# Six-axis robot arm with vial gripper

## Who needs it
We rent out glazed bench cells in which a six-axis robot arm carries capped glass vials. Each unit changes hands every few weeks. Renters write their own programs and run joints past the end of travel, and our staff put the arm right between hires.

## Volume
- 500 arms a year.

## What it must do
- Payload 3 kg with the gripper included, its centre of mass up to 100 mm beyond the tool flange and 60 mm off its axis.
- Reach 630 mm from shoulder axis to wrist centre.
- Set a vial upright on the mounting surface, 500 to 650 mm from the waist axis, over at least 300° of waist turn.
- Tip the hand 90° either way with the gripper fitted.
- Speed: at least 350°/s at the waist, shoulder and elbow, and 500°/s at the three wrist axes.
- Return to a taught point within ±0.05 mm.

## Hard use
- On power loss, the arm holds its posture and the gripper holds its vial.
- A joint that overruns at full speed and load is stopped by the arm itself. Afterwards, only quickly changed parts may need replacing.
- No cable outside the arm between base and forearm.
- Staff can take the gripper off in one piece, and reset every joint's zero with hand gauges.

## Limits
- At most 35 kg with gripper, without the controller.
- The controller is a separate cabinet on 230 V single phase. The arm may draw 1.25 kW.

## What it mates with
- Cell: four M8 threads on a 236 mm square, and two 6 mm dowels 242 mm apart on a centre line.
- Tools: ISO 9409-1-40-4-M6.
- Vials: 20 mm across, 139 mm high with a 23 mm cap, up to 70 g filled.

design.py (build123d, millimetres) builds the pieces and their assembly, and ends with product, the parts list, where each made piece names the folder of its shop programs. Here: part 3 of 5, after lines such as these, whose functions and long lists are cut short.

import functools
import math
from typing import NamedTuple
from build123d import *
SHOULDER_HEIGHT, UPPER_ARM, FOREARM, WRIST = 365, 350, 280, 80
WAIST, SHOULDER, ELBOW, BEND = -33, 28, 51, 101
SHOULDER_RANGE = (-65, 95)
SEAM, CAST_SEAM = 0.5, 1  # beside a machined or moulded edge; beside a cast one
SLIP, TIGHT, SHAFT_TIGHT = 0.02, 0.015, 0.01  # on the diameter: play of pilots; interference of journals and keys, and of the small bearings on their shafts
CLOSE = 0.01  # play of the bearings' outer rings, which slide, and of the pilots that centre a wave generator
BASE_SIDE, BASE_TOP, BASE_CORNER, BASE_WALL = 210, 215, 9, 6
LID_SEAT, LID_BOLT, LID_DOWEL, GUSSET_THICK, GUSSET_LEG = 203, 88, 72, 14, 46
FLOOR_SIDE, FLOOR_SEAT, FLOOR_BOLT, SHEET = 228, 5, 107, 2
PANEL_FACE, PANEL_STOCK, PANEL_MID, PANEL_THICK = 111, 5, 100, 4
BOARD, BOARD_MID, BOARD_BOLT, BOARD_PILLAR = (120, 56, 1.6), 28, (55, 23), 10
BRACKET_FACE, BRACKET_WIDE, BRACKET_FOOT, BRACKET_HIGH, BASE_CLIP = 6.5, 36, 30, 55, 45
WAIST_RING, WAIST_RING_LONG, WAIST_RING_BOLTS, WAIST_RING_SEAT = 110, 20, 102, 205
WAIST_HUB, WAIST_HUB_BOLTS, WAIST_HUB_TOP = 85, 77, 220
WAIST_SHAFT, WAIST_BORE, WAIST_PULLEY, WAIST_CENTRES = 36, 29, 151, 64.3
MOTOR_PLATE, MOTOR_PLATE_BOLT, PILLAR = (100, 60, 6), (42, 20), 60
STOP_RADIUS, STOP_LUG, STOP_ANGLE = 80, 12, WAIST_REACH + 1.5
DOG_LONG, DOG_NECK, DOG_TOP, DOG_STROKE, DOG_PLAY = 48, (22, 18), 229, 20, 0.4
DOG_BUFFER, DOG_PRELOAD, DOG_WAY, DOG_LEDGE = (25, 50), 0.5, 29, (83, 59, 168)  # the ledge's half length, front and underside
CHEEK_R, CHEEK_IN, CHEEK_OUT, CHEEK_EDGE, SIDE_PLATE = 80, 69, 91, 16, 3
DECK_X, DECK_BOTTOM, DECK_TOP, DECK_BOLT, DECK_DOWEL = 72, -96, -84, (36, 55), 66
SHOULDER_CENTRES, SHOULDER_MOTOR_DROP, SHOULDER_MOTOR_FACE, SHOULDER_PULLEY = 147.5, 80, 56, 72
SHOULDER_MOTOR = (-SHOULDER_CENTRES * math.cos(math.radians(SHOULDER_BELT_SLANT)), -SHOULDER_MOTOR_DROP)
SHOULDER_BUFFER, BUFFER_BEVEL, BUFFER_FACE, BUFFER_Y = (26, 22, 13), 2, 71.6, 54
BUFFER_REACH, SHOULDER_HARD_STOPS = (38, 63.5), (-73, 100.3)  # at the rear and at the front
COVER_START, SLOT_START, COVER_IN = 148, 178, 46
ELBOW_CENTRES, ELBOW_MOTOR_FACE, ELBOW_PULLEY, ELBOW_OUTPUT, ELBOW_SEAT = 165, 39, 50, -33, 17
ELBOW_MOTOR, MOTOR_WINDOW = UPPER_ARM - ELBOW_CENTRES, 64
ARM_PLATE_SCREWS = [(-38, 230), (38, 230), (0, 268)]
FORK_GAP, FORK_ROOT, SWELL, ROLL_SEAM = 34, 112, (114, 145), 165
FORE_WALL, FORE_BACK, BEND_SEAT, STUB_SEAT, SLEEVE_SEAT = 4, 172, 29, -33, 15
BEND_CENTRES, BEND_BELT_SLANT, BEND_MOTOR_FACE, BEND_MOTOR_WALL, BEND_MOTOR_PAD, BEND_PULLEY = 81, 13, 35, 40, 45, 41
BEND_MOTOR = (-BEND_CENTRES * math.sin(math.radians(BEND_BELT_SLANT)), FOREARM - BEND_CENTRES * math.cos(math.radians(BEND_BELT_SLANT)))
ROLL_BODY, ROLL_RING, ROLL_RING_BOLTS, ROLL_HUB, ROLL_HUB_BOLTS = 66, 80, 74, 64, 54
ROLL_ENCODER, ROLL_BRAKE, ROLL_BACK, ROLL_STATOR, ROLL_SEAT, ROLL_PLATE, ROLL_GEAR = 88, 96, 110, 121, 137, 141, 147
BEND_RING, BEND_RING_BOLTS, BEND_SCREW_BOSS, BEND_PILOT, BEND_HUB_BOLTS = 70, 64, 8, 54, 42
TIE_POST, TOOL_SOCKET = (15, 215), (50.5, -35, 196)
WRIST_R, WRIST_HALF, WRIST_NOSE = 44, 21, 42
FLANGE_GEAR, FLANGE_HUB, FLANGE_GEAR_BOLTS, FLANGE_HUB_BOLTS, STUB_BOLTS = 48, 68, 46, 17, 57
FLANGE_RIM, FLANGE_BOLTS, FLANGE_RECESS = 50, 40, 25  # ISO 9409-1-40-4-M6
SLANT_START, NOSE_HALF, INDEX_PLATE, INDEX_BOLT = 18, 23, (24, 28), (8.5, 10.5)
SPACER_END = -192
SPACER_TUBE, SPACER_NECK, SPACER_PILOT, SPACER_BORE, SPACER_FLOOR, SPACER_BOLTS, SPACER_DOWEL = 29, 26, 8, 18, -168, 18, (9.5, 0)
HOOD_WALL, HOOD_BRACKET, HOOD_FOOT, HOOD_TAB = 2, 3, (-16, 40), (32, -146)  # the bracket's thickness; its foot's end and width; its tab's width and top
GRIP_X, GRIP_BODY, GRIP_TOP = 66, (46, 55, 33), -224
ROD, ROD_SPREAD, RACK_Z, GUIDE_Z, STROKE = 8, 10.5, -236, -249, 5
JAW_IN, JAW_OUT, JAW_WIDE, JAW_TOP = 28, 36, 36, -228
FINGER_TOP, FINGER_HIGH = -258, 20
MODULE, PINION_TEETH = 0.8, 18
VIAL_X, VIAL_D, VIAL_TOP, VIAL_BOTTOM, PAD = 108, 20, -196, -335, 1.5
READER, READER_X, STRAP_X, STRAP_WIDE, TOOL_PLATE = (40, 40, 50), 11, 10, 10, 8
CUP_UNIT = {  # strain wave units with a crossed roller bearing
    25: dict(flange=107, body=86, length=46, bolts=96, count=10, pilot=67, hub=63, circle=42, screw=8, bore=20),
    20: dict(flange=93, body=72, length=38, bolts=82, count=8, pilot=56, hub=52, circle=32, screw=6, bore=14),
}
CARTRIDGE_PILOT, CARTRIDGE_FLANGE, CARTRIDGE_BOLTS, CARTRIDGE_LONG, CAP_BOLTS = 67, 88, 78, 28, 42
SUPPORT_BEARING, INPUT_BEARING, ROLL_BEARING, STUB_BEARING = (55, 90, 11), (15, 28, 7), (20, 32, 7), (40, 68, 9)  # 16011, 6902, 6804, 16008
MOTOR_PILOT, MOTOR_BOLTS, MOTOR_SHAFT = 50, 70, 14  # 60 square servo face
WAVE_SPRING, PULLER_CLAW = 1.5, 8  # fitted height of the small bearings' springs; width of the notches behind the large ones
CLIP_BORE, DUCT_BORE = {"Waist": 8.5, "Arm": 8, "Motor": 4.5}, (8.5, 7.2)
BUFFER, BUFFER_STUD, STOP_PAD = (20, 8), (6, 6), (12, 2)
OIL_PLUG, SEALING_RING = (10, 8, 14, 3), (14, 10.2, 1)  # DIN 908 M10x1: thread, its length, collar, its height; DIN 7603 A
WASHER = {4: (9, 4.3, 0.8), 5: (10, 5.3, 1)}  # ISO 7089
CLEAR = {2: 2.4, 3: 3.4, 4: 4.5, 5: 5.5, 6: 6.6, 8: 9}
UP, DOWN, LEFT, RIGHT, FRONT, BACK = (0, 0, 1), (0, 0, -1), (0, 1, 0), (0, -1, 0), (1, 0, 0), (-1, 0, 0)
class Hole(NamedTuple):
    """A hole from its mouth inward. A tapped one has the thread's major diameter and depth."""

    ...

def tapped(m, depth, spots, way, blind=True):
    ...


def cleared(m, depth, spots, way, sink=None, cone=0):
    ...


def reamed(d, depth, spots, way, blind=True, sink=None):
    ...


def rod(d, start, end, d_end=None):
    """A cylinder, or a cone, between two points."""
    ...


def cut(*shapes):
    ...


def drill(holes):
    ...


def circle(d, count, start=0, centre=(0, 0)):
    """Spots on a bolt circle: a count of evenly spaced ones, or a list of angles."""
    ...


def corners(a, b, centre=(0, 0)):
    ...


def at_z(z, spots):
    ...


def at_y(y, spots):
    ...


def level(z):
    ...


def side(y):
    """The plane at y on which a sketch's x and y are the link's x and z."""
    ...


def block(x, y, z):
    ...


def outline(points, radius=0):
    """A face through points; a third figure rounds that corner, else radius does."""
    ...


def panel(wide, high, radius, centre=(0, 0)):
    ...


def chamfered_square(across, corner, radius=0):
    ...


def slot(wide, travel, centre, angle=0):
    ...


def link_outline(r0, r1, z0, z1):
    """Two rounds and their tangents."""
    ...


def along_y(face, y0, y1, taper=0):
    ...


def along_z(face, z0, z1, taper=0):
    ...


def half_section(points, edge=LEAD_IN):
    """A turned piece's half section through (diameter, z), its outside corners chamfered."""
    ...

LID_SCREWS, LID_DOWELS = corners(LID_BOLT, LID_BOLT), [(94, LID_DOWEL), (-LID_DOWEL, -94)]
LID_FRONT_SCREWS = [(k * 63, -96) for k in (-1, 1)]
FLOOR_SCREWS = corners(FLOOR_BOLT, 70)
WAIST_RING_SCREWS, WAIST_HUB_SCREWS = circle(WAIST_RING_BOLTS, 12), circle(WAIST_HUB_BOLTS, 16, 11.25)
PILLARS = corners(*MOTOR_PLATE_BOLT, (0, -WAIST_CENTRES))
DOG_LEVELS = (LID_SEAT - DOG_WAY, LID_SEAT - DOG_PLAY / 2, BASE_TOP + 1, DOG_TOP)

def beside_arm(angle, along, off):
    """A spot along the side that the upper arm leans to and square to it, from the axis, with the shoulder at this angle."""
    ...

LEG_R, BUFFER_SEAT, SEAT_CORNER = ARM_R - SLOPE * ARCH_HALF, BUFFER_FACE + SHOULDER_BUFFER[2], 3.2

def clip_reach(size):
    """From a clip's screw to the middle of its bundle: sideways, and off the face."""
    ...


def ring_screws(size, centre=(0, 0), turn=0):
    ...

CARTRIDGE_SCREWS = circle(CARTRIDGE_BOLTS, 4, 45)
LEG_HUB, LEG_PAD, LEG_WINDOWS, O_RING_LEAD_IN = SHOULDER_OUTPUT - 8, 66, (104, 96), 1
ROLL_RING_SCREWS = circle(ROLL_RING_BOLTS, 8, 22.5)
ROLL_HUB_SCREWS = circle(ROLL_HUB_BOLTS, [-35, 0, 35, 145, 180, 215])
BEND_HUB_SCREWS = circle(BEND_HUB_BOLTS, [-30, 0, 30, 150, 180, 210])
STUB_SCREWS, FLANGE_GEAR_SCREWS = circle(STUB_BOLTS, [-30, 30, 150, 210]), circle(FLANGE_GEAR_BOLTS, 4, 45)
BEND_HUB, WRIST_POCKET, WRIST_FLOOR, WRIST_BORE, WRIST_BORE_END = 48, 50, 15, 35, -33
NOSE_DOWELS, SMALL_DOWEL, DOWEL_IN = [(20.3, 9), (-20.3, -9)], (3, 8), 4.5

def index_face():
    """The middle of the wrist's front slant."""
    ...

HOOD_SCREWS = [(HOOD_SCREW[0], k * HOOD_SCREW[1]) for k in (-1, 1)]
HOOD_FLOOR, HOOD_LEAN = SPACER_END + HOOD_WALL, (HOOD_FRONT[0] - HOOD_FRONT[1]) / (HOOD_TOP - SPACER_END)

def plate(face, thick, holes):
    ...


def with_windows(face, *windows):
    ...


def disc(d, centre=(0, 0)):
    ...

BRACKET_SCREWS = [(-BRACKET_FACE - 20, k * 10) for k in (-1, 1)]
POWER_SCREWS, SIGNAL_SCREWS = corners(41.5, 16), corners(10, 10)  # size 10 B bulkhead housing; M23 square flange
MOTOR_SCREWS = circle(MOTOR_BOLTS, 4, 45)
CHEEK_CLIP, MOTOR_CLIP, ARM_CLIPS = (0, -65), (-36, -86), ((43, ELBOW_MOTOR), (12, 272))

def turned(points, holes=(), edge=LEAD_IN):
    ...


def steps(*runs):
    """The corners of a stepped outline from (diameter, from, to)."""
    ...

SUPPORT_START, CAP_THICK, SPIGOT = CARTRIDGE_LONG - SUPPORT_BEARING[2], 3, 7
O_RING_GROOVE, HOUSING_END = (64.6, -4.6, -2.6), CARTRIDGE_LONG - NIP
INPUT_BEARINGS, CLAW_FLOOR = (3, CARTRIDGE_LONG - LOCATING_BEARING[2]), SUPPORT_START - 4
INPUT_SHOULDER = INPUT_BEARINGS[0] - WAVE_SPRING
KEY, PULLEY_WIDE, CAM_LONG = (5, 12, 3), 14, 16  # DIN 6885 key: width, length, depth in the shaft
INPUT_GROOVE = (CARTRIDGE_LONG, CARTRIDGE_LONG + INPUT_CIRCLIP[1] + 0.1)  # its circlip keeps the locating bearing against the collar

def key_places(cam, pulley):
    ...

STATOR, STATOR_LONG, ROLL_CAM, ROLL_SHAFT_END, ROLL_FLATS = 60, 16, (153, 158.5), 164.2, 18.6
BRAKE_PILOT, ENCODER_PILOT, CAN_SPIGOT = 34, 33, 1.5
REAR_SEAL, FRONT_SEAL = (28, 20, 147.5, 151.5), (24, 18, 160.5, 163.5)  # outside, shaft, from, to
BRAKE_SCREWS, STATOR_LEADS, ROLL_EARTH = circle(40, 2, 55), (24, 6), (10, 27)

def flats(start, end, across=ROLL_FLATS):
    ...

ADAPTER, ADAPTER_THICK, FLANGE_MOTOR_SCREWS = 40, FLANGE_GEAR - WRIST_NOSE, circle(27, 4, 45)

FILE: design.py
ADAPTER_HOLES = (
    cleared(3, ADAPTER_THICK, at_z(ADAPTER_THICK, FLANGE_GEAR_SCREWS), DOWN)
    + cleared(3, ADAPTER_THICK - 1, at_z(ADAPTER_THICK - 1, FLANGE_MOTOR_SCREWS), DOWN, cone=6.8)
    + reamed(18, ADAPTER_THICK - 1, [(0, 0, ADAPTER_THICK - 1)], DOWN, blind=False)
    + reamed(SMALL_DOWEL[0], ADAPTER_THICK, at_z(ADAPTER_THICK, NOSE_DOWELS[:1]), DOWN, blind=False)
)


def clocking_slot(spot):
    """For a small dowel that only keeps a piece from turning."""
    return slot(SMALL_DOWEL[0] + CLOSE, 0.4, spot, math.degrees(math.atan2(spot[1], spot[0])))


def make_flange_motor_adapter():
    """Two dowels place it, and so the whole sixth axis, on the wrist."""
    with BuildPart() as part:
        extrude(panel(2 * NOSE_HALF, ADAPTER, 5), ADAPTER_THICK)
        cut(along_z(clocking_slot(NOSE_DOWELS[1]), 0, ADAPTER_THICK))
        cut(rod(WRIST_BORE, (0, 0, ADAPTER_THICK - 1), (0, 0, ADAPTER_THICK)))
        drill(ADAPTER_HOLES)
    return part.part


# ---------------------------------------------------------------- tool

TOOL_SCREWS, TOOL_PIN, FLANGE_THICK, FLANGE_FLOOR = circle(FLANGE_BOLTS, 4, 45), (FLANGE_BOLTS / 2, 0), 8, WRIST - 6
FLANGE_HUB_SCREWS, SPACER_SCREWS = circle(FLANGE_HUB_BOLTS, 6), circle(SPACER_BOLTS, 4, 45)
FLANGE_SINK, SPACER_SPIGOT = (6, 3.2), 5
TOOL_FLANGE_HOLES = (
    tapped(6, FLANGE_THICK, at_z(WRIST, TOOL_SCREWS), DOWN, blind=False)
    + reamed(6, FLANGE_THICK, [(*TOOL_PIN, WRIST)], DOWN, blind=False)
    + cleared(3, FLANGE_FLOOR - FLANGE_HUB, at_z(FLANGE_FLOOR, FLANGE_HUB_SCREWS), DOWN, sink=FLANGE_SINK)
)


def make_tool_flange():
    """ISO 9409-1-40-4-M6. Its own screws are sunk, and leave the whole recess to a tool's spigot."""
    back = WRIST - FLANGE_THICK
    return turned(steps((30, FLANGE_HUB - 1.5, back), (FLANGE_RIM, back, WRIST), (FLANGE_RECESS, WRIST, FLANGE_FLOOR), (8, FLANGE_FLOOR, FLANGE_HUB), (26, FLANGE_HUB, FLANGE_HUB - 1.5)), TOOL_FLANGE_HOLES)


SPACER_HOLES = cleared(6, FLANGE_THICK, at_z(-WRIST, TOOL_SCREWS), DOWN) + tapped(4, 10, at_z(SPACER_END, SPACER_SCREWS), UP)


def spacer_pin_slot():
    """The spigot centres the tool; the pin only clocks it."""
    return slot(6 + 2 * SLIP, 1, (-TOOL_PIN[0], 0))


def make_tool_spacer():
    """A pilot centres the gripper's bracket on its end, and a dowel clocks it."""
    under, neck, tip, spigot = -WRIST - FLANGE_THICK, HOOD_FLOOR + HOOD_BRACKET + SEAM, SPACER_END - 3, SPACER_SPIGOT - WRIST
    outside = steps((SPACER_PILOT - SLIP, tip, SPACER_END), (SPACER_NECK, SPACER_END, neck), (SPACER_TUBE, neck, under), (56, under, -WRIST), (FLANGE_RECESS - SLIP, -WRIST, spigot))
    with BuildPart() as part:
        revolve(half_section(outside + steps((SPACER_BORE, spigot, SPACER_FLOOR), (0, SPACER_FLOOR - 0.3 * SPACER_BORE, tip))), Axis.Z)
        cut(along_z(spacer_pin_slot(), -WRIST, under))
        cut(along_z(clocking_slot(SPACER_DOWEL), SPACER_END, SPACER_END + DOWEL_IN))
        drill(SPACER_HOLES)
    return part.part


TOOL_UNDER, GRIP_BOTTOM = SPACER_END - TOOL_PLATE, GRIP_TOP - GRIP_BODY[2]
GRIP_FRONT = GRIP_X + 20
GRIP_BACK = GRIP_FRONT - GRIP_BODY[0]
LEG_BACK, BODY_SCREWS = GRIP_BACK - 7, [(k * 12, (RACK_Z + GUIDE_Z) / 2) for k in (-1, 1)]
STRAP_SCREWS, READER_SCREWS = [(x, SPACER_END - TOOL_PLATE / 2) for x in (-6, 15)], [(STRAP_X, z) for z in (-212, -242)]
GRIPPER_BRACKET_HOLES = (
    cleared(4, TOOL_PLATE, at_z(TOOL_UNDER, SPACER_SCREWS), UP, sink=(7.5, 4))
    + cleared(3, TOOL_PLATE, at_z(TOOL_UNDER, HOOD_SCREWS), UP, sink=(7.5, 3))
    + reamed(SPACER_PILOT, TOOL_PLATE, [(0, 0, SPACER_END)], DOWN, blind=False)
    + reamed(SMALL_DOWEL[0], TOOL_PLATE, [(*SPACER_DOWEL, SPACER_END)], DOWN, blind=False)
    + cleared(4, 7, [(LEG_BACK, y, z) for y, z in BODY_SCREWS], FRONT, sink=(7.5, 4))
    + tapped(3, 5, at_y(READER[1] / 2, STRAP_SCREWS), RIGHT)
    + tapped(3, 5, at_y(-READER[1] / 2, STRAP_SCREWS), LEFT)
)


def make_gripper_bracket():
    with BuildPart() as part:
        profile = outline([(-16, SPACER_END), (-16, TOOL_UNDER), (LEG_BACK, TOOL_UNDER, 6.5), (LEG_BACK, GRIP_BOTTOM + 5), (GRIP_BACK, GRIP_BOTTOM + 5), (GRIP_BACK, SPACER_END, 3)])
        extrude(side(0) * profile, READER[1] / 2, both=True)
        drill(GRIPPER_BRACKET_HOLES)
    return part.part


STRAP_HOLES = cleared(3, SHEET, at_z(SHEET, STRAP_SCREWS + READER_SCREWS), DOWN)


def make_reader_strap():
    top, bar, end = SPACER_END - 0.2, TOOL_UNDER - 5, TOOL_UNDER - READER[2]
    rear, front = STRAP_X - STRAP_WIDE / 2, STRAP_X + STRAP_WIDE / 2
    return plate(outline([(-11, top), (-11, bar), (rear, bar), (rear, end), (front, end), (front, bar + 3), (20, bar + 3), (20, top)], 1.5), SHEET, STRAP_HOLES)

STEPPER, STEPPER_LONG, STEPPER_SCREWS, DRIVER_PLATE = 35, 38, corners(13, 13), 4  # NEMA 14
GUIDE_END, BODY_HALF = -24, GRIP_BODY[1] / 2
GUIDE_HEAD, SPRING_POCKET = 12, 10.5
GUIDE_SINK = (GUIDE_HEAD + 0.5, BODY_HALF + GUIDE_END + STROKE)
JAW_SPRING = dict(wire=0.7, outer=10, active_coils=9, free_length=41, fitted_length=25)  # 4.6 N on each jaw
SPRING_SEAT = GUIDE_END + JAW_SPRING["fitted_length"]
GRIPPER_BODY_HOLES = (
    reamed(ROD, GRIP_BODY[1], at_y(BODY_HALF, [(k * ROD_SPREAD, RACK_Z) for k in (-1, 1)]), RIGHT, blind=False)
    + reamed(ROD, GRIP_BODY[1], [(ROD_SPREAD, BODY_HALF, GUIDE_Z)], RIGHT, blind=False, sink=GUIDE_SINK)
    + reamed(ROD, GRIP_BODY[1], [(-ROD_SPREAD, -BODY_HALF, GUIDE_Z)], LEFT, blind=False, sink=GUIDE_SINK)
    + tapped(3, 6, at_z(GRIP_TOP, STEPPER_SCREWS), DOWN)
    + tapped(4, 8, [(GRIP_BACK - GRIP_X, y, z) for y, z in BODY_SCREWS], FRONT)
    + tapped(3, 2.5, [(GRIP_FRONT - GRIP_X, k * 10, RACK_Z - 2) for k in (-1, 1)], BACK)
)
SENSOR_SLOT, PINION_POCKETS = (GUIDE_Z, 4, 2), [(22, 2.5), (17, 17)]


def make_gripper_body():
    """About the pinion's axis."""
    with BuildPart() as part:
        add(along_y(panel(GRIP_BODY[0], GRIP_BODY[2], 1.5, ((GRIP_FRONT + GRIP_BACK) / 2 - GRIP_X, (GRIP_TOP + GRIP_BOTTOM) / 2)), -BODY_HALF, BODY_HALF))
        z, wide, deep = SENSOR_SLOT
        cut(block((GRIP_FRONT - GRIP_X - deep, 30), (-30, 30), (z - wide / 2, z + wide / 2)))
        cut(*[rod(d, (0, 0, GRIP_TOP), (0, 0, GRIP_TOP - depth)) for d, depth in PINION_POCKETS])
        cut(*[along_y(disc(SPRING_POCKET, (k * ROD_SPREAD, GUIDE_Z)), k * BODY_HALF, -k * SPRING_SEAT) for k in (-1, 1)])
        drill(GRIPPER_BODY_HOLES)
    return part.part


ROD_PLAY, ROD_SLOT, RACK_END, RACK_GAPS, BACKLASH = 0.07, 1.8, -20, range(-5, 3), 0.1
RACK_LINE = ROD_SPREAD - MODULE * PINION_TEETH / 2
ROD_HOLES = tapped(4, 8, [(0, 0, JAW_IN)], DOWN)


def make_gripper_rack():
    """Its teeth point to -x."""
    pitch, flank = math.pi * MODULE, math.tan(math.radians(20))
    half = lambda height: pitch / 4 + BACKLASH / 2 + height * flank
    with BuildPart() as part:
        revolve(half_section(steps((ROD - ROD_PLAY, RACK_END, JAW_IN), (0, JAW_IN, RACK_END))), Axis.Z)
        with BuildSketch(side(0)):
            with Locations([(-RACK_LINE, k * pitch) for k in RACK_GAPS]):
                Polygon((1.25 * MODULE, -half(-1.25 * MODULE)), (1.25 * MODULE, half(-1.25 * MODULE)), (-1.3, half(1.3)), (-1.3, -half(1.3)), align=None)
        extrude(amount=ROD, both=True, mode=Mode.SUBTRACT)
        drill(ROD_HOLES)
    return part.part


def make_guide_rod():
    """Its head ends the jaw's stroke; a blade in the slot holds it while the jaw's screw is tightened."""
    head = GUIDE_END - 3
    with BuildPart() as part:
        revolve(half_section(steps((GUIDE_HEAD, head, GUIDE_END), (ROD - ROD_PLAY, GUIDE_END, JAW_IN), (0, JAW_IN, head))), Axis.Z)
        with BuildSketch(level(head)):
            Rectangle(GUIDE_HEAD + 2, ROD_SLOT)
        extrude(amount=ROD_SLOT, mode=Mode.SUBTRACT)
        drill(ROD_HOLES)
    return part.part


def make_jaw_spring():
    """Under a guide rod's head. It closes the jaw, so that the vial stays held without power."""
    return ring(JAW_SPRING["outer"], JAW_SPRING["outer"] - 2 * JAW_SPRING["wire"], 0, JAW_SPRING["fitted_length"])


PINION_FACE, PINION_HUB = (RACK_Z - 4, RACK_Z + 4), GRIP_TOP - 2.5
PINION_HOLES = tapped(3, 3.9, [(5.7, 0, PINION_HUB - 2.75)], BACK, blind=False)


def make_gripper_pinion():
    pitch_r = MODULE * PINION_TEETH / 2
    base_r, tip_r, root_r = pitch_r * math.cos(math.radians(20)), pitch_r + MODULE, pitch_r - 1.25 * MODULE
    involute = lambda r: math.tan(a := math.acos(min(base_r / r, 1))) - a
    half = lambda r: (math.pi * MODULE / 2 - BACKLASH) / (2 * pitch_r) + involute(pitch_r) - involute(r)
    flank = [(r * math.cos(half(r)), -r * math.sin(half(r))) for r in (root_r - 0.3, base_r, (base_r + tip_r) / 2, tip_r)]
    with BuildSketch() as tooth:
        with BuildLine():
            Line(*flank[:2])
            ThreePointArc(*flank[1:])
            mirror(about=Plane.XZ)
            ThreePointArc(flank[-1], (tip_r, 0), (flank[-1][0], -flank[-1][1]))
            Line(flank[0], (flank[0][0], -flank[0][1]))
        make_face()
    with BuildPart() as part:
        with BuildSketch(level(PINION_FACE[0])):
            Circle(root_r)
            with PolarLocations(0, PINION_TEETH):
                add(tooth.sketch)
        extrude(amount=PINION_FACE[1] - PINION_FACE[0])
        add(rod(11.4, (0, 0, PINION_FACE[1]), (0, 0, PINION_HUB)))
        cut(rod(5, (0, 0, PINION_FACE[0]), (0, 0, PINION_HUB)))
        drill(PINION_HOLES)
    return part.part


FINGER_SCREWS, JAW_SCREWS, JAW_LAP = [(k * ROD_SPREAD, FINGER_TOP - FINGER_HIGH / 2) for k in (-1, 1)], [(ROD_SPREAD, RACK_Z), (-ROD_SPREAD, GUIDE_Z)], (JAW_IN + JAW_OUT) / 2
JAW_BOTTOM = FINGER_TOP - 16
JAW_HOLES = (
    cleared(4, JAW_OUT - JAW_IN, at_y(JAW_OUT, JAW_SCREWS), RIGHT, sink=(10, 4))
    + [Hole((-x, JAW_OUT, z), RIGHT, 6, JAW_OUT - JAW_IN) for x, z in JAW_SCREWS]
    + tapped(3, JAW_LAP - JAW_IN, at_y(JAW_LAP, FINGER_SCREWS), RIGHT, blind=False)
)


def make_gripper_jaw():
    with BuildPart() as part:
        add(along_y(panel(JAW_WIDE, JAW_TOP - JAW_BOTTOM, 2, (0, (JAW_TOP + JAW_BOTTOM) / 2)), JAW_IN, JAW_OUT))
        cut(block((-JAW_WIDE, JAW_WIDE), (JAW_LAP, JAW_OUT), (JAW_BOTTOM, FINGER_TOP)))
        drill(JAW_HOLES)
    return part.part


FINGER_HOLES = cleared(3, JAW_OUT - JAW_LAP, [(x, JAW_OUT, 0) for x, _ in FINGER_SCREWS], RIGHT)
VIAL_REACH, FINGER_GAP = VIAL_X - GRIP_X, 7


def make_gripper_finger():
    plan = outline([(-19, JAW_OUT), (-19, JAW_LAP), (22, JAW_LAP, 3.5), (26, FINGER_GAP, 3), (55, FINGER_GAP, 1), (55, 21, 2), (33, 21, 7), (27, JAW_OUT, 4)])
    with BuildPart() as part:
        extrude(with_windows(plan, disc(VIAL_D + 2 * PAD, (VIAL_REACH, 0))), FINGER_HIGH / 2, both=True)
        drill(FINGER_HOLES)
    return part.part


# ---------------------------------------------------------------- bought parts

CAP_HEAD = {2: (3.8, 1.5), 3: (5.5, 2.5), 4: (7, 3), 5: (8.5, 4), 6: (10, 5), 8: (13, 6)}
BUTTON_HEAD = {3: (5.7, 1.65, 2), 4: (7.6, 2.2, 2.5), 6: (10.5, 3.3, 4), 8: (14, 4.4, 5)}


def ring(outside, inside, start, end):
    return turned(steps((outside, start, end), (inside, end, start)), edge=0)


def screw(m, long, head, key, top):
    with BuildPart() as part:
        revolve(half_section([(0, -long), (0.8 * m, -long), (m, 0.1 * m - long), *head, (0, top)], 0), Axis.Z)
        with BuildSketch(level(top)):
            RegularPolygon(key / 2, 6, major_radius=False)
        extrude(amount=-0.4 * m, mode=Mode.SUBTRACT)
    return part.part


def cap_screw(m, long):
    across, key = CAP_HEAD[m]
    return screw(m, long, [(m, 0), (across, 0), (across, m)], key, m)


def button_screw(m, long):
    across, high, key = BUTTON_HEAD[m]
    return screw(m, long, [(m, 0), (across, 0), (across, 0.3), (0.85 * across, 0.55 * high), (0.5 * across, high)], key, high)


def countersunk_screw(m, long):
    return screw(m, long, [(m, -0.62 * m), (2.24 * m, 0)], 2, 0)


def set_screw(m, long):
    return screw(m, long, [(m, 0)], m / 2, 0)


def oil_plug():
    m, long, across, high = OIL_PLUG
    return screw(m, long, [(m, 0), (across, 0), (across, high)], m / 2, high)


def dowel(d, long):
    return turned(steps((d, 0, long), (0, long, 0)), edge=0.1 * d)


def washer(m):
    return ring(*WASHER[m][:2], 0, WASHER[m][2])


def wave_spring(bore):
    """Three waves that preload a pair of bearings, drawn 0.2 into the ring that they press."""
    thick = 0.3
    rise = WAVE_SPRING + 0.2 - thick
    with BuildPart() as wave:
        for angle in range(0, 121, 15):
            with BuildSketch(Plane.XZ.rotated((0, 0, angle))):
                with Locations((bore / 2 - 1.2, thick / 2 + rise * math.sin(math.radians(1.5 * angle)) ** 2)):
                    Rectangle(1.8, thick)
        loft()
    with BuildPart() as part:
        with PolarLocations(0, 3):
            add(wave.part)
    return part.part


def bearing_inner(bore, outside, wide):
    land, track = (bore + share * (outside - bore) for share in (0.32, 0.22))
    return turned(steps((land, 0, 0.3 * wide), (track, 0.3 * wide, 0.7 * wide), (land, 0.7 * wide, wide), (bore, wide, 0)), edge=0)


def bearing_outer(bore, outside, wide):
    """With its seals, and its balls as one ridge"""
    seal, balls, lip = (bore + share * (outside - bore) + 0.1 for share in (0.32, 0.22, 0.68))
    near, far = 0.3 * wide + 0.05, 0.7 * wide - 0.05
    return turned(steps((outside, 0, wide), (lip, wide, wide - 0.3), (seal, wide - 0.3, far), (balls, far, near), (seal, near, 0.3), (lip, 0.3, 0)), edge=0)


def parallel_key():
    with BuildPart() as part:
        with BuildSketch(Plane.YZ.offset(MOTOR_SHAFT / 2 - KEY[2])):
            SlotOverall(KEY[1], KEY[0], rotation=90)
        extrude(amount=KEY[0])
    return part.part


def keyway(start, end):
    return block((0, MOTOR_SHAFT / 2 + 2.3), (-KEY[0] / 2, KEY[0] / 2), (start, end))


# Servo motors: frame, length, pilot, shaft, shaft's length, socket's mouth from the axis
SERVO = {400: (60, 120, 50, 14, 30, 6), 200: (60, 102, 50, 14, 25, 6), 100: (40, 84, 30, 8, 15, 4), 50: (28, 72, 18, 5, 16, 14)}
SMALL_MOTOR_HOLES = {100: tapped(4, 7, at_z(0, circle(46, 2, 135)), DOWN, blind=False), 50: tapped(3, 6, at_z(0, FLANGE_MOTOR_SCREWS), DOWN, blind=False)}
SOCKETS = {"Micro-Fit 2x2": (7.4, 7.4, 6), "Nano-Fit 2x2": (6.5, 7, 6), "CLIK-Mate 2x4": (8.4, 7.4, 4)}  # width, height and depth


def motor_sockets(watts):
    """Phases and earth; brake, encoder and screen. The wrist's motors have the smaller plug, which passes the roll sleeve."""
    return "Micro-Fit 2x2" if watts > 100 else "Nano-Fit 2x2", "CLIK-Mate 2x4"


def socket_mouths(watts):
    """Side by side on the cap; on the smallest motor, one each side of the bend axis."""
    frame, long, *_, mouth = SERVO[watts]
    return [(mouth, 0, k * 6.5 - WRIST_NOSE) if watts == 50 else (mouth, k * 8, 9 - long) for k in (1, -1)]


def servo_case(watts):
    """Flange, stator, brake and encoder cap. The 200 V leads have a socket of their own."""
    frame, long, pilot, shaft, _, mouth = SERVO[watts]
    cap = 17 - long
    with BuildPart() as part:
        extrude(chamfered_square(frame, 5 if frame == 28 else 0.06 * frame), -7)
        extrude(chamfered_square(frame, 5 if frame == 28 else 0.29 * frame), cap)
        add(rod(frame - 3, (0, 0, cap), (0, 0, -long)) & block((-frame, mouth), (-frame, frame), (cap, -long)))
        add(rod(pilot - SLIP, (0, 0, 0), (0, 0, 2.5)))
        for z in (0.5 * cap, 0.97 * cap):
            cut(along_z(with_windows(disc(2 * frame), disc(frame - 1.5)), z, z + 0.8))
        cut(rotor_room(frame, long, shaft))
        for (_, y, z), (wide, high, deep) in zip(socket_mouths(watts), map(SOCKETS.get, motor_sockets(watts))):
            cut(block((mouth - deep, mouth), (y - wide / 2, y + wide / 2), (z - high / 2, z + high / 2)))
        drill(SMALL_MOTOR_HOLES.get(watts) or cleared(5, 7, at_z(0, MOTOR_SCREWS), DOWN))
    return part.part


def rotor_outline(frame, long, shaft, play=0):
    """Behind the flange: the magnet drum and, in a servo, the brake's disc."""
    drum = [(shaft, 0, -10), (frame / 2, -10, -long / 2 - 4)]
    brake = [(shaft, -long / 2 - 4, 25 - long), (0.6 * frame, 25 - long, 22 - long)] if long > 2 * frame - 20 else []
    return [(d + 2 * play, a + play * (1 if d > shaft else -1), b - play * (1 if d > shaft else -1)) for d, a, b in drum + brake]


def rotor_room(frame, long, shaft):
    runs = rotor_outline(frame, long, shaft, 0.1)
    return turned(steps((runs[0][0], 3, runs[0][2]), *runs[1:], (0, runs[-1][2], 3)), edge=0)


def motor_rotor(frame, long, pilot, shaft, out, mouth=None):
    runs = rotor_outline(frame, long, shaft)
    with BuildPart() as part:
        revolve(half_section(steps((shaft, out, runs[0][2]), *runs[1:], (0, runs[-1][2], out))), Axis.Z)
        if shaft == MOTOR_SHAFT:
            add(Pos(0, 0, out - PULLEY_WIDE / 2 - 1) * parallel_key())
        else:
            cut(block((shaft / 2 - 0.5, shaft), (-shaft, shaft), (3, out)))
    return part.part


# Timing pulleys: teeth, pitch, bore, flanges. A belt slides sideways onto the one without
PULLEYS = {
    "Waist motor pulley": (20, 5, 14, True),
    "Waist input pulley": (32, 5, WAIST_SHAFT, False),
    "Shoulder motor pulley": (22, 5, 14, True),
    "Shoulder input pulley": (22, 5, 14, False),
    "Elbow motor pulley": (20, 5, 14, True),
    "Elbow input pulley": (28, 5, 14, False),
    "Bend motor pulley": (32, 3, 8, True),
    "Bend input pulley": (20, 3, 8, False),
}
BELT = {5: dict(line=0.57, back=1.7, wide=10, pulley=PULLEY_WIDE, screw=(4, 5)), 3: dict(line=0.38, back=1.2, wide=6, pulley=9, screw=(3, 4))}


def pulley_tip(name):
    teeth, pitch, *_ = PULLEYS[name]
    return teeth * pitch / math.pi / 2 - BELT[pitch]["line"]


def pulley_screw(name):
    """The set screw's hole: square to a key, or on a flat."""
    _, pitch, bore, _ = PULLEYS[name]
    out = Vector(LEFT if bore == MOTOR_SHAFT else FRONT)
    return tapped(BELT[pitch]["screw"][0], pulley_tip(name) - bore / 2 + 0.5, [tuple(out * pulley_tip(name) + Vector(0, 0, BELT[pitch]["pulley"] / 2))], tuple(-out), blind=False)


def pulley(name):
    teeth, pitch, bore, flanged = PULLEYS[name]
    tip, wide = pulley_tip(name), BELT[pitch]["pulley"]
    with BuildPart() as part:
        with BuildSketch():
            Circle(tip)
            with PolarLocations(tip - 0.12 * pitch, teeth, 180 / teeth):
                Circle(0.3 * pitch, mode=Mode.SUBTRACT)
        extrude(amount=wide)
        if flanged:
            add([rod(2 * tip + 4, (0, 0, z), (0, 0, z + 1)) for z in (0, wide - 1)])
        cut(rod(bore, (0, 0, 0), (0, 0, wide)))
        if bore == MOTOR_SHAFT:
            cut(keyway(0, wide))
        drill(pulley_screw(name))
    return part.part


def timing_belt(driven, driver, centres):
    """Along y from the driven pulley. Its teeth are left off"""
    size = BELT[PULLEYS[driven][1]]
    with BuildPart() as part:
        with BuildSketch(level((size["pulley"] - size["wide"]) / 2)):
            add(link_outline(pulley_tip(driven) + size["back"], pulley_tip(driver) + size["back"], 0, centres))
            add(link_outline(pulley_tip(driven), pulley_tip(driver), 0, centres), mode=Mode.SUBTRACT)
        extrude(amount=size["wide"])
    return part.part


def cup_unit_housing(size):
    """From the output face. The circular spline with the crossed roller bearing's outer ring."""
    u = CUP_UNIT[size]
    end = u["length"]
    return turned(steps((u["body"], 1, end - 10), (u["flange"], end - 10, end), (u["pilot"] - CLOSE, end, end + 3), (u["hub"] + 0.2, end + 3, 1)), cleared(5, 10, at_z(end, ring_screws(size)), DOWN))


def cup_unit_threads(size):
    return tapped(CUP_UNIT[size]["screw"], 12, at_z(0, circle(CUP_UNIT[size]["circle"], 8, 22.5)), UP, blind=False)


def cup_unit_flexspline(size):
    u = CUP_UNIT[size]
    return turned(steps((u["hub"], 0, u["length"]), (u["hub"] - 2, u["length"], 16), (u["bore"], 16, 0)), cup_unit_threads(size), edge=0)


CAM_SCREW = tapped(4, 6.5, [(0, 13, CAM_LONG - 3)], RIGHT, blind=False)


def cup_unit_cam(size):
    with BuildPart() as part:
        revolve(half_section(steps((CUP_UNIT[size]["hub"] - 2.2, 0, 10), (40, 10, 7), (26, 7, CAM_LONG), (MOTOR_SHAFT, CAM_LONG, 0))), Axis.Z)
        cut(keyway(0, CAM_LONG))
        drill(CAM_SCREW)
    return part.part


WAIST_RING_FOOT = WAIST_RING_SEAT - WAIST_RING_LONG
WAIST_HUB_THREADS = tapped(4, 10, at_z(WAIST_HUB_TOP, WAIST_HUB_SCREWS), DOWN, blind=False)


def waist_flexspline():
    """The hat-shaped flexspline with the crossed roller bearing's outer ring and the input cover."""
    foot = WAIST_RING_FOOT
    shape = steps((90, foot - 8, foot), (WAIST_RING - SLIP, foot, WAIST_RING_SEAT), (WAIST_HUB + 0.2, WAIST_RING_SEAT, foot), (63, foot, 212), (61, 212, foot), (WAIST_SHAFT + 0.1, foot, foot - 8))
    return turned(shape, cleared(4, WAIST_RING_LONG, at_z(foot, WAIST_RING_SCREWS), UP), edge=0)


def waist_circular_spline():
    return turned(steps((WAIST_HUB - SLIP, WAIST_RING_FOOT + 0.1, WAIST_HUB_TOP), (WAIST_SHAFT + 0.1, WAIST_HUB_TOP, 213), (63.2, 213, WAIST_RING_FOOT + 0.1)), WAIST_HUB_THREADS)


def waist_cam():
    with BuildPart() as part:
        revolve(half_section(steps((WAIST_SHAFT, WAIST_PULLEY, 201), (60.8, 201, 211), (WAIST_SHAFT, 211, 218), (WAIST_BORE, 218, WAIST_PULLEY))), Axis.Z)
        cut(block((WAIST_SHAFT / 2 - 0.5, 30), (-9, 9), (WAIST_PULLEY, WAIST_PULLEY + PULLEY_WIDE)))
    return part.part


ROLL_RING_TOP, ROLL_HUB_TOP = ROLL_GEAR + 12, ROLL_SEAM + 1
ROLL_HUB_THREADS = tapped(4, 8, at_z(ROLL_HUB_TOP, ROLL_HUB_SCREWS), DOWN, blind=False)


def roll_circular_spline():
    return turned(steps((ROLL_RING, ROLL_GEAR, ROLL_RING_TOP), (ROLL_HUB + 0.2, ROLL_RING_TOP, 153), (STATOR, 153, ROLL_GEAR)), cleared(3, 12, at_z(ROLL_GEAR, ROLL_RING_SCREWS), UP))


def roll_flexspline():
    return turned(steps((ROLL_HUB - SLIP, 153.1, ROLL_HUB_TOP), (FRONT_SEAL[0], ROLL_HUB_TOP, 159.5), (42.2, 159.5, 153.1)), ROLL_HUB_THREADS)


def flatted_ring(outside, start, end):
    """The roll's wave generator or brake disc, with a bore to the shaft's flats."""
    with BuildPart() as part:
        add(rod(outside, (0, 0, start), (0, 0, end)))
        cut(rod(ROLL_BEARING[0], (0, 0, start), (0, 0, end)) - flats(start, end, ROLL_FLATS + SLIP))
    return part.part


def roll_stator():
    """Twelve wound teeth in a laminated ring."""
    with BuildPart() as part:
        with BuildSketch(level(ROLL_STATOR)):
            Circle(STATOR / 2 - SLIP)
            Circle(27, mode=Mode.SUBTRACT)
            with PolarLocations(23, 12, -16):
                Rectangle(9, 8)
        extrude(amount=STATOR_LONG)
    return part.part


def flatted_can(start, end, *bore):
    with BuildPart() as part:
        revolve(half_section(steps((48, start, end), *bore)), Axis.Z)
        cut(*[block((k * 19, k * 30), (-30, 30), (start, end)) for k in (-1, 1)])
        drill(cleared(3, end - start, at_z(start, BRAKE_SCREWS), UP))
    return part.part


def roll_brake():
    floor, back = ROLL_BRAKE + 8, ROLL_BRAKE - CAN_SPIGOT
    return flatted_can(ROLL_BRAKE, ROLL_BACK, (BRAKE_PILOT, ROLL_BACK, floor), (ROLL_BEARING[0] + 1, floor, back), (ENCODER_PILOT - SLIP, back, ROLL_BRAKE))


def roll_encoder():
    return flatted_can(ROLL_ENCODER, ROLL_BRAKE, (ENCODER_PILOT, ROLL_BRAKE, ROLL_ENCODER + 2), (17, ROLL_ENCODER + 2, ROLL_ENCODER))


BEND_HUB_FACE, BEND_RING_TOP = WRIST_HALF - 1, BEND_SEAT + 6
BEND_HUB_THREADS = tapped(3, 7, at_z(BEND_HUB_FACE, BEND_HUB_SCREWS), UP, blind=False)


def bend_circular_spline():
    shape = steps((BEND_PILOT - SLIP, 23, BEND_SEAT), (BEND_RING, BEND_SEAT, BEND_RING_TOP), (54, BEND_RING_TOP, 40), (8.1, 40, 35), (BEND_HUB + 0.2, 35, 23))
    return turned(shape, cleared(3, 6, at_z(BEND_SEAT, circle(BEND_RING_BOLTS, 6)), UP))


def bend_flexspline():
    return turned(steps((BEND_HUB - SLIP, BEND_HUB_FACE, 34.9), (35.2, 34.9, 27), (0, 27, BEND_HUB_FACE)), BEND_HUB_THREADS)


def bend_cam():
    end = BEND_PULLEY + BELT[3]["pulley"]
    with BuildPart() as part:
        revolve(half_section(steps((35, 28, 34), (8, 34, end), (0, end, 28))), Axis.Z)
        cut(block((3.5, 5), (-4, 4), (BEND_PULLEY, end)))
    return part.part


FLANGE_GEAR_TOP, FLANGE_CAM_SCREW = FLANGE_GEAR + 8, 50.5
FLANGE_HUB_THREADS = tapped(3, 7, at_z(FLANGE_HUB, FLANGE_HUB_SCREWS), DOWN, blind=False)
FLANGE_CAM_THREAD = tapped(3, 5, [(7, 0, FLANGE_CAM_SCREW)], BACK, blind=False)


def flange_circular_spline():
    with BuildPart() as part:
        add(along_z(panel(ADAPTER, ADAPTER, 3), FLANGE_GEAR, FLANGE_GEAR_TOP))
        add([rod(39, (0, 0, FLANGE_GEAR_TOP), (0, 0, FLANGE_HUB - 2)), rod(WRIST_BORE - SLIP, (0, 0, FLANGE_GEAR - 1), (0, 0, FLANGE_GEAR))])
        cut(rod(30.2, (0, 0, FLANGE_GEAR - 1), (0, 0, 62.1)), rod(26.1, (0, 0, 62), (0, 0, FLANGE_HUB)))
        cut(*[ring(40, 38, z, z + 0.8) for z in (FLANGE_GEAR_TOP + 3, FLANGE_GEAR_TOP + 6.5)])  # seams of the bearing's rings
        drill(cleared(3, 8, at_z(FLANGE_GEAR, FLANGE_GEAR_SCREWS), UP))
    return part.part


def flange_flexspline():
    return turned(steps((30, 52, 62), (26 - SLIP, 62, FLANGE_HUB), (0, FLANGE_HUB, 60), (28.2, 60, 52)), FLANGE_HUB_THREADS, edge=0)


def flange_cam():
    return turned(steps((14, FLANGE_GEAR, 53), (28, 53, 58), (5, 58, FLANGE_GEAR)), FLANGE_CAM_THREAD, edge=0)


def stepper_case():
    with BuildPart() as part:
        extrude(chamfered_square(STEPPER, 2.5), -STEPPER_LONG)
        add(rod(21.9, (0, 0, 0), (0, 0, 2)))
        cut(rotor_room(STEPPER, STEPPER_LONG, 5))
        drill(cleared(3, STEPPER_LONG, at_z(0, STEPPER_SCREWS), DOWN))
    return part.part


DRIVER_PLATE_HOLES = cleared(3, DRIVER_PLATE, at_z(DRIVER_PLATE, STEPPER_SCREWS), DOWN)


def make_driver_plate():
    """Spaces the driver off the motor. The plug between them passes through its hole, and isn't drawn"""
    return plate(with_windows(panel(STEPPER + 1, STEPPER + 1, 3), disc(12)), DRIVER_PLATE, DRIVER_PLATE_HOLES)


DRIVER_Z, DRIVER_HIGH = GRIP_TOP + STEPPER_LONG + DRIVER_PLATE, 23
DRIVER_SOCKETS = [(24, k * 6.5) for k in (-1, 1)]


def gripper_driver():
    with BuildPart() as part:
        extrude(chamfered_square(STEPPER, 2.5), DRIVER_HIGH)
        add(along_z(panel(20, 27, 4, (20, 0)), 0, DRIVER_HIGH))
        cut(*[along_z(panel(10, 10, 3, (1.1 * x, 1.1 * y)), 3, DRIVER_HIGH) for x, y in STEPPER_SCREWS])
        cut(*[rod(8.2, (x, y, DRIVER_HIGH - 7), (x, y, DRIVER_HIGH)) for x, y in DRIVER_SOCKETS])
        drill(cleared(3, 3, at_z(0, STEPPER_SCREWS), UP))
    return part.part


READER_THREADS = tapped(3, 5, at_y(READER[1] / 2, READER_SCREWS), RIGHT, blind=False) + tapped(3, 5, at_y(-READER[1] / 2, READER_SCREWS), LEFT, blind=False)


def code_reader():
    bottom = TOOL_UNDER - 2 - READER[2]
    with BuildPart() as part:
        add(along_y(panel(READER[0], READER[2], 4, (READER_X, bottom + READER[2] / 2)), -READER[1] / 2, READER[1] / 2))
        cut(rod(24, (READER_X, 0, bottom), (READER_X, 0, bottom + 2)))
        drill(READER_THREADS)
    return part.part


def finger_pad():
    with BuildPart() as part:
        extrude(with_windows(disc(VIAL_D + 2 * PAD, (VIAL_REACH, 0)), disc(VIAL_D, (VIAL_REACH, 0)), panel(200, 40, 0, (0, FINGER_GAP - 20))), FINGER_HIGH / 2, both=True)
    return part.part


def vial():
    return turned(steps((VIAL_D, VIAL_BOTTOM, VIAL_TOP - 2), (VIAL_D - 2.4, VIAL_TOP - 2, VIAL_BOTTOM + 2), (0, VIAL_BOTTOM + 2, VIAL_BOTTOM)), edge=0)


def vial_cap():
    return turned(steps((VIAL_D + 3, VIAL_TOP - 21, VIAL_TOP), (0, VIAL_TOP, VIAL_TOP - 2), (VIAL_D, VIAL_TOP - 2, VIAL_TOP - 21)), edge=0.6)


def cable_clip(size):
    """A cushioned P-clip. The bundle runs along z; the tab reaches to +x, on a face toward +y."""
    reach, lift = clip_reach(size)
    with BuildPart() as part:
        add(rod(2 * lift, (0, 0, -5), (0, 0, 5)))
        add(block((0, reach + 5), (lift - 2, lift), (-5, 5)))
        cut(rod(CLIP_BORE[size], (0, 0, -5), (0, 0, 5)), rod(CLEAR[3], (reach, 0, 0), (reach, lift, 0)))
    return part.part


def hex_pillar(m, across, long, stud):
    """Stands on z = 0, with its stud below."""
    with BuildPart() as part:
        with BuildSketch():
            RegularPolygon(across / 2, 6, major_radius=False)
        extrude(amount=long)
        add(rod(m, (0, 0, 0), (0, 0, -stud)))
        cut(rod(m, (0, 0, long - 12), (0, 0, long)))
    return part.part


def buffer():
    (across, high), (m, long) = BUFFER, BUFFER_STUD
    return turned(steps((m, -long, 0), (across, 0, high), (0, high, -long)), edge=0.6)


def waist_buffer():
    across, long = DOG_BUFFER
    return turned(steps((across, 0, long), (0, long, 0)), edge=1.5)


def stop_pad():
    return ring(STOP_PAD[0], 0, 0, STOP_PAD[1])


def circlip(groove, thick, wide, eye):
    with BuildPart() as part:
        with BuildSketch():
            Circle(groove / 2 + wide)
            Circle(groove / 2, mode=Mode.SUBTRACT)
            with Locations((groove / 2, 0)):
                Rectangle(3 * wide, eye, mode=Mode.SUBTRACT)
            with Locations(circle(groove + wide, [k * math.degrees(3 * eye / (groove + wide)) for k in (-1, 1)])):
                Circle(eye / 2, mode=Mode.SUBTRACT)
        extrude(amount=thick)
    return part.part


def light_circlip(groove, thick, wide, gap):
    with BuildPart() as part:
        add(ring(groove + 2 * wide, groove, 0, thick))
        cut(block((0, groove), (-gap / 2, gap / 2), (0, thick)))
    return part.part


def lock_washer(m):
    """Drawn flat, as tightened."""
    return ring(2 * m, m + 0.2, 0, 1)


def o_ring(bore, cord):
    with BuildPart() as part:
        Torus((bore + cord) / 2, cord / 2)
    return part.part


SOCKET_BACK = -10


def power_socket():
    with BuildPart() as part:
        extrude(panel(93, 43, 4), 4)
        extrude(panel(73, 43, 5), 27)
        extrude(panel(64, 34, 3), SOCKET_BACK)
        add([rod(5, (x, -25, 19), (x, 25, 19)) for x in (-22, 22)])
        cut(along_z(panel(66, 36, 3), 18, 27))
        with Locations(level(18)), GridLocations(7, 5, 7, 6):
            Cylinder(1.2, 8, mode=Mode.SUBTRACT)
        drill(cleared(4, 4, at_z(0, POWER_SCREWS), UP))
    return part.part


def signal_socket():
    with BuildPart() as part:
        extrude(panel(26, 26, 3), 3)
        add([rod(22, (0, 0, 3), (0, 0, 22)), rod(20, (0, 0, SOCKET_BACK), (0, 0, 0))])
        cut(rod(19, (0, 0, 10), (0, 0, 22)))
        drill(cleared(3, 3, at_z(0, SIGNAL_SCREWS), UP))
    return part.part


def tool_socket():
    return turned(steps((12, -6, 0), (16, 0, 3), (12, 3, 6), (8, 6, -3), (0, -3, -6)), edge=0)


# ---------------------------------------------------------------- places, in the order of assembly

GROUND = Location()
TURRET = Pos(0, 0, SHOULDER_HEIGHT) * Rot(Z=WAIST - 90)
ARM = TURRET * Rot(Y=SHOULDER)
FORE = ARM * Pos(0, 0, UPPER_ARM) * Rot(Y=ELBOW)
HAND = FORE * Pos(0, 0, FOREARM) * Rot(Y=BEND)
TOOL = HAND * Rot(Y=180)
GRIP = TOOL * Pos(GRIP_X, 0, 0)
OTHER_SIDE = Rot(Z=180)

NEAR_ABS = {"Button screw M3x8", "Button screw M3x12", "Cap screw M3x10"}  # every screw is locked; liquid thread lock would crack the covers
PLACES, BODIES, JOINS = {}, {"base": []}, []


def on(frame, at, way=UP, x=None):
    """A place at a point of a frame, with its z along way."""
    return frame * Location(Plane(at, x or (LEFT if way[0] else FRONT), way))


def point(frame, at=(0, 0, 0)):
    return [round(v, 3) for v in (frame * Pos(*at)).position]


def towards(frame, way=UP):
    return [round(v, 6) for v in (frame * Pos(*way)).position - frame.position]


def fit(piece, body, *places):
    """Gives copies of a piece their places and their body."""
    known = PLACES.setdefault(piece, [])
    names = [f"{piece}-{len(known) + k + 1}" for k in range(len(places))]
    known += places
    BODIES.setdefault(body, []).extend(names)
    return names


def step(names, way, travel):
    return {"put": names, "from": way, "travel": travel}


def put(piece, body, places, way=UP, travel=60, join=None):
    """One step of the order. The copies come from way, in the first one's own frame; join is (the copy that holds them, how)."""
    places = places if isinstance(places, list) else [places]
    names = fit(piece, body, *places)
    JOINS.extend([name, *join] for name in names if join)
    return step(names, towards(places[0], way), travel)


def screws(piece, body, frame, spots, head=UP):
    return put(piece + (", nylon lock patch" if piece in NEAR_ABS else ", thread lock"), body, [on(frame, at, head) for at in spots], travel=int(piece.rpartition("x")[2]) + (12 if piece.startswith("Set") else 2))


def unit(place, parts, way=UP, travel=60):
    return step([name for piece, body in parts for name in fit(piece, body, place)], towards(place, way), travel)


def slot_screws(piece, m, body, frame, spots, head):
    """Screws that clamp a motor in its slots, each on a washer."""
    seats = [tuple(Vector(at) + Vector(head) * WASHER[m][2]) for at in spots]
    return [put(f"Washer M{m}", body, [on(frame, at, head) for at in spots], travel=10), screws(piece, body, frame, seats, head)]


def bearing(kind, place, journal, inner, outer, way=UP, travel=40):
    """It is pressed on its journal, and slides in its housing. inner, outer: the rings' bodies."""
    both_rings = unit(place, [(f"Bearing {kind} inner ring", inner), (f"Bearing {kind} outer ring", outer)], way, travel)
    JOINS.append([both_rings["put"][0], journal, "press"])
    return both_rings


def group(name, frame, way, travel, *inner):
    return [{"group": name, "steps": list(inner)}, step(["@" + name], towards(frame, way), travel)]


def servo(watts, place, body, rotor):
    return unit(place, [(f"Servo motor {watts} W", body), (f"Servo rotor {watts} W", rotor)], DOWN, 140)


def pulley_steps(name, body, place, travel=30):
    _, pitch, bore, _ = PULLEYS[name]
    (m, long), mid = BELT[pitch]["screw"], BELT[pitch]["pulley"] / 2
    spot, head = ((0, bore / 2 + long, mid), LEFT) if bore == MOTOR_SHAFT else ((bore / 2 - 0.5 + long, 0, mid), FRONT)
    return [put(name, body, place, travel=travel), screws(f"Set screw M{m}x{long}", body, place, [spot], head)]


def belt(name, body, place):
    return {"put": fit(name, body, place), "in_place": "wound"}


def cartridge(joint, k, seat, body, link, shaft_sizes):
    """A pitch joint's input cartridge, with the wave generator on it, then the support bearing and its cap."""
    housing, shaft, fast = f"Input housing-{k}", f"{joint} input shaft-1", f"{joint.lower()} input"
    cam, keys = seat * Pos(0, 0, shaft_sizes[0]), [seat * Pos(0, 0, z) for z in key_places(*shaft_sizes)]
    return [
        *group(
            f"{joint.lower()} cartridge", seat, UP, 110,
            put("Input housing", body, seat),
            put("Input wave spring", body, seat * Pos(0, 0, INPUT_SHOULDER)),
            *group(
                fast, seat, UP, 80,
                put(f"{joint} input shaft", fast, seat),
                *[bearing(kind, seat * Pos(0, 0, z), shaft, fast, body, way, 50) for kind, z, way in zip(("6902", "6002"), INPUT_BEARINGS, (DOWN, UP))],
                put("Input circlip", fast, seat * Pos(0, 0, INPUT_GROOVE[0]), join=(shaft, "snap")),
            ),
            put("Lip seal", body, seat * Pos(0, 0, -SPIGOT), DOWN, join=(housing, "press")),
            put("O ring", body, seat * Pos(0, 0, sum(O_RING_GROOVE[1:]) / 2), DOWN),
            put("Parallel key", fast, keys, FRONT, 50, join=(shaft, "press")),
            put(f"{joint} wave generator", fast, cam, DOWN),
            screws("Set screw M4x5", fast, cam, [(0, MOTOR_SHAFT / 2 + 5, CAM_LONG - 3)], LEFT),
        ),
        screws("Cap screw M4x16", body, seat, at_z(SPIGOT, CARTRIDGE_SCREWS)),
        bearing("16011", seat * Pos(0, 0, SUPPORT_START), housing, body, link, travel=60),
        put("Bearing cap", body, seat * Pos(0, 0, CARTRIDGE_LONG)),
        screws("Countersunk screw M3x8", body, seat, at_z(CARTRIDGE_LONG + CAP_THICK, circle(CAP_BOLTS, 4))),
    ]


def cup_unit(joint, size, place, body, link):
    u = CUP_UNIT[size]
    return [
        unit(place, [(f"{joint} circular spline", body), (f"{joint} flexspline", link)], DOWN, 80),
        screws("Cap screw M5x20", body, place, at_z(u["length"] - 10, ring_screws(size)), DOWN),
    ]


def clip_place(size, frame, spot, face, along=UP):
    """spot: the point of the face under the bundle; face: the way that this face looks."""
    return on(frame, Vector(spot) + Vector(face) * clip_reach(size)[1], along, tuple(Vector(along).cross(Vector(face))))

def clip(size, body, place):
    """It is closed round the laid harness."""
    reach, lift = clip_reach(size)
    return [put(f"{size} cable clip", body, place, RIGHT, 20), screws("Button screw M3x5", body, place, [(reach, lift - 2, 0)], RIGHT)]


def earth_point(m, body, place):
    """A screw of its own with a lock washer, over the 1 mm of a ring lug."""
    return [put(f"Lock washer M{m}", body, place * Pos(0, 0, 1)), put(f"Earth screw M{m}", body, place * Pos(0, 0, 2))]


def arm_side_plate(sign, out):
    return [
        put("Arm side plate", "upper arm", on(ARM, (0, sign * COVER_IN + SIDE_PLATE * (sign > 0), 0), RIGHT), (0, 0, -sign)),
        screws("Button screw M4x10", "upper arm", ARM, at_y(sign * (COVER_IN + SIDE_PLATE), ARM_PLATE_SCREWS), out),
    ]


def each_side(make_steps):
    """The steps for the left side, then those for the right."""
    return [s for sign, out in ((1, LEFT), (-1, RIGHT)) for s in make_steps(sign, out)]


FLOOR = Pos(0, 0, FLOOR_SEAT) * Rot(Z=90)  # the cable bracket faces the base's window
REAR_PANEL = on(GROUND, (0, PANEL_FACE, PANEL_MID), LEFT, BACK)
BOARD_PLACE = on(GROUND, (0, PANEL_FACE + PANEL_THICK - BOARD_PILLAR, PANEL_MID + BOARD_MID), RIGHT)
WAIST_MOTOR_FACE = LID_SEAT - PILLAR - MOTOR_PLATE[2]
WAIST_MOTOR_AT = on(GROUND, (0, -WAIST_CENTRES, WAIST_MOTOR_FACE), UP, LEFT)
SHOULDER_MOTOR_AT = on(TURRET, *at_y(SHOULDER_MOTOR_FACE, [SHOULDER_MOTOR]), LEFT)
ELBOW_MOTOR_AT = on(ARM, (0, ELBOW_MOTOR_FACE, ELBOW_MOTOR), LEFT, UP)
BEND_MOTOR_AT = on(FORE, *at_y(BEND_MOTOR_FACE, [BEND_MOTOR]), LEFT, (1, 0, 1))
FLANGE_MOTOR_AT = on(HAND, (0, 0, WRIST_NOSE), UP, RIGHT)
STOP_BLOCKS = [TURRET * Pos(0, k * DECK_BOLT[1], 0) for k in (-1, 1)]
SHOULDER_BUFFERS = [on(TURRET * Pos(0, k * BUFFER_Y, 0), *at_y(0, [beside_arm(end, reach, BUFFER_SEAT), beside_arm(end, 0, -1), beside_arm(end, 1, 0)])) for end, reach in zip(SHOULDER_RANGE, BUFFER_REACH) for k in (-1, 1)]
STEPPER_AT = on(GRIP, (0, 0, GRIP_TOP), DOWN)
BEND_GEAR = on(FORE, (0, 0, FOREARM), LEFT)
STUB = on(HAND, (0, -WRIST_HALF, 0), RIGHT)
SOCKET_AT = on(FORE, TOOL_SOCKET, FRONT)
DOG_MID = Pos(0, STOP_RADIUS, DOG_LEVELS[0] + DOG_BUFFER[0] / 2)
DOG_BUFFERS = [on(DOG_MID, (k * (DOG_LONG - DOG_PRELOAD) / 2, 0, 0), (k, 0, 0)) for k in (-1, 1)]
SHOULDER_HUB, INDEX_AT = on(ARM, (0, LEG_HUB, 0), RIGHT), HAND * Location(index_face())
JAWS = ((1, "left jaw", GRIP), (2, "right jaw", GRIP * OTHER_SIDE))
GUIDES = {jaw: on(frame, (-ROD_SPREAD, 0, GUIDE_Z), LEFT) for _, jaw, frame in JAWS}
CLIPS = {
    "base": clip_place("Waist", FLOOR, (-BRACKET_FACE, 0, BASE_CLIP), FRONT, DOWN),
    "cheek": clip_place("Arm", TURRET, *at_y(-CHEEK_IN - SIDE_PLATE, [CHEEK_CLIP]), RIGHT),
    "motor": clip_place("Motor", TURRET, *at_y(-CHEEK_IN - SIDE_PLATE, [MOTOR_CLIP]), RIGHT, BACK),
    "leg": clip_place("Arm", ARM, *at_y(-COVER_IN - SIDE_PLATE, ARM_CLIPS[:1]), RIGHT),
    "arm": clip_place("Arm", ARM, *at_y(-COVER_IN - SIDE_PLATE, ARM_CLIPS[1:]), RIGHT),
}

ORDER = [
    # Base and waist
    *group(
        "base", GROUND, UP, 50,
        put("Base", "base", GROUND),
        put("Dowel 6x12", "base", [Pos(x, y, LID_SEAT - 7) for x, y in LID_DOWELS], join=("Base-1", "press")),
        *group(
            "base cover", GROUND, DOWN, 120,
            put("Base cover", "base", Pos(0, 0, FLOOR_SEAT - SHEET)),
            put("Cable bracket", "base", FLOOR),
            screws("Button screw M3x5", "base", FLOOR, at_z(-SHEET, BRACKET_SCREWS), DOWN),
        ),
        screws("Button screw M4x8", "base", GROUND, at_z(FLOOR_SEAT - SHEET, FLOOR_SCREWS), DOWN),
    ),
    put("Stop dog", "stop dog", Pos(0, STOP_RADIUS, 0)),
    step(fit("Waist buffer", "base", *DOG_BUFFERS), UP, 40),
    *group(
        "waist drive", GROUND, UP, 220,
        put("Waist plate", "base", GROUND),
        unit(GROUND, [("Waist flexspline", "base"), ("Waist wave generator", "waist input"), ("Waist circular spline", "turret")], DOWN),
        screws("Cap screw M4x30", "base", GROUND, at_z(WAIST_RING_FOOT, WAIST_RING_SCREWS), DOWN),
        *pulley_steps("Waist input pulley", "waist input", on(GROUND, (0, 0, WAIST_PULLEY + PULLEY_WIDE), DOWN)),
        put("Motor pillar", "base", [on(GROUND, at, DOWN) for at in at_z(LID_SEAT, PILLARS)]),
        *group(
            "waist motor", GROUND, DOWN, 80,
            put("Motor plate", "base", Pos(0, -WAIST_CENTRES, WAIST_MOTOR_FACE)),
            servo(400, WAIST_MOTOR_AT, "base", "waist rotor"),
            screws("Cap screw M5x12", "base", WAIST_MOTOR_AT, at_z(-7, MOTOR_SCREWS), DOWN),
            *pulley_steps("Waist motor pulley", "waist rotor", WAIST_MOTOR_AT * Pos(0, 0, WAIST_PULLEY - WAIST_MOTOR_FACE)),
        ),
        belt("Waist belt", "base", Pos(0, 0, WAIST_PULLEY) * OTHER_SIDE),
        *slot_screws("Cap screw M5x16", 5, "base", GROUND, at_z(WAIST_MOTOR_FACE, PILLARS), DOWN),
    ),
    screws("Cap screw M8x16", "base", GROUND, at_z(BASE_TOP - 8, LID_SCREWS)),
    screws("Cap screw M5x20", "base", GROUND, at_z(BASE_TOP, LID_FRONT_SCREWS)),
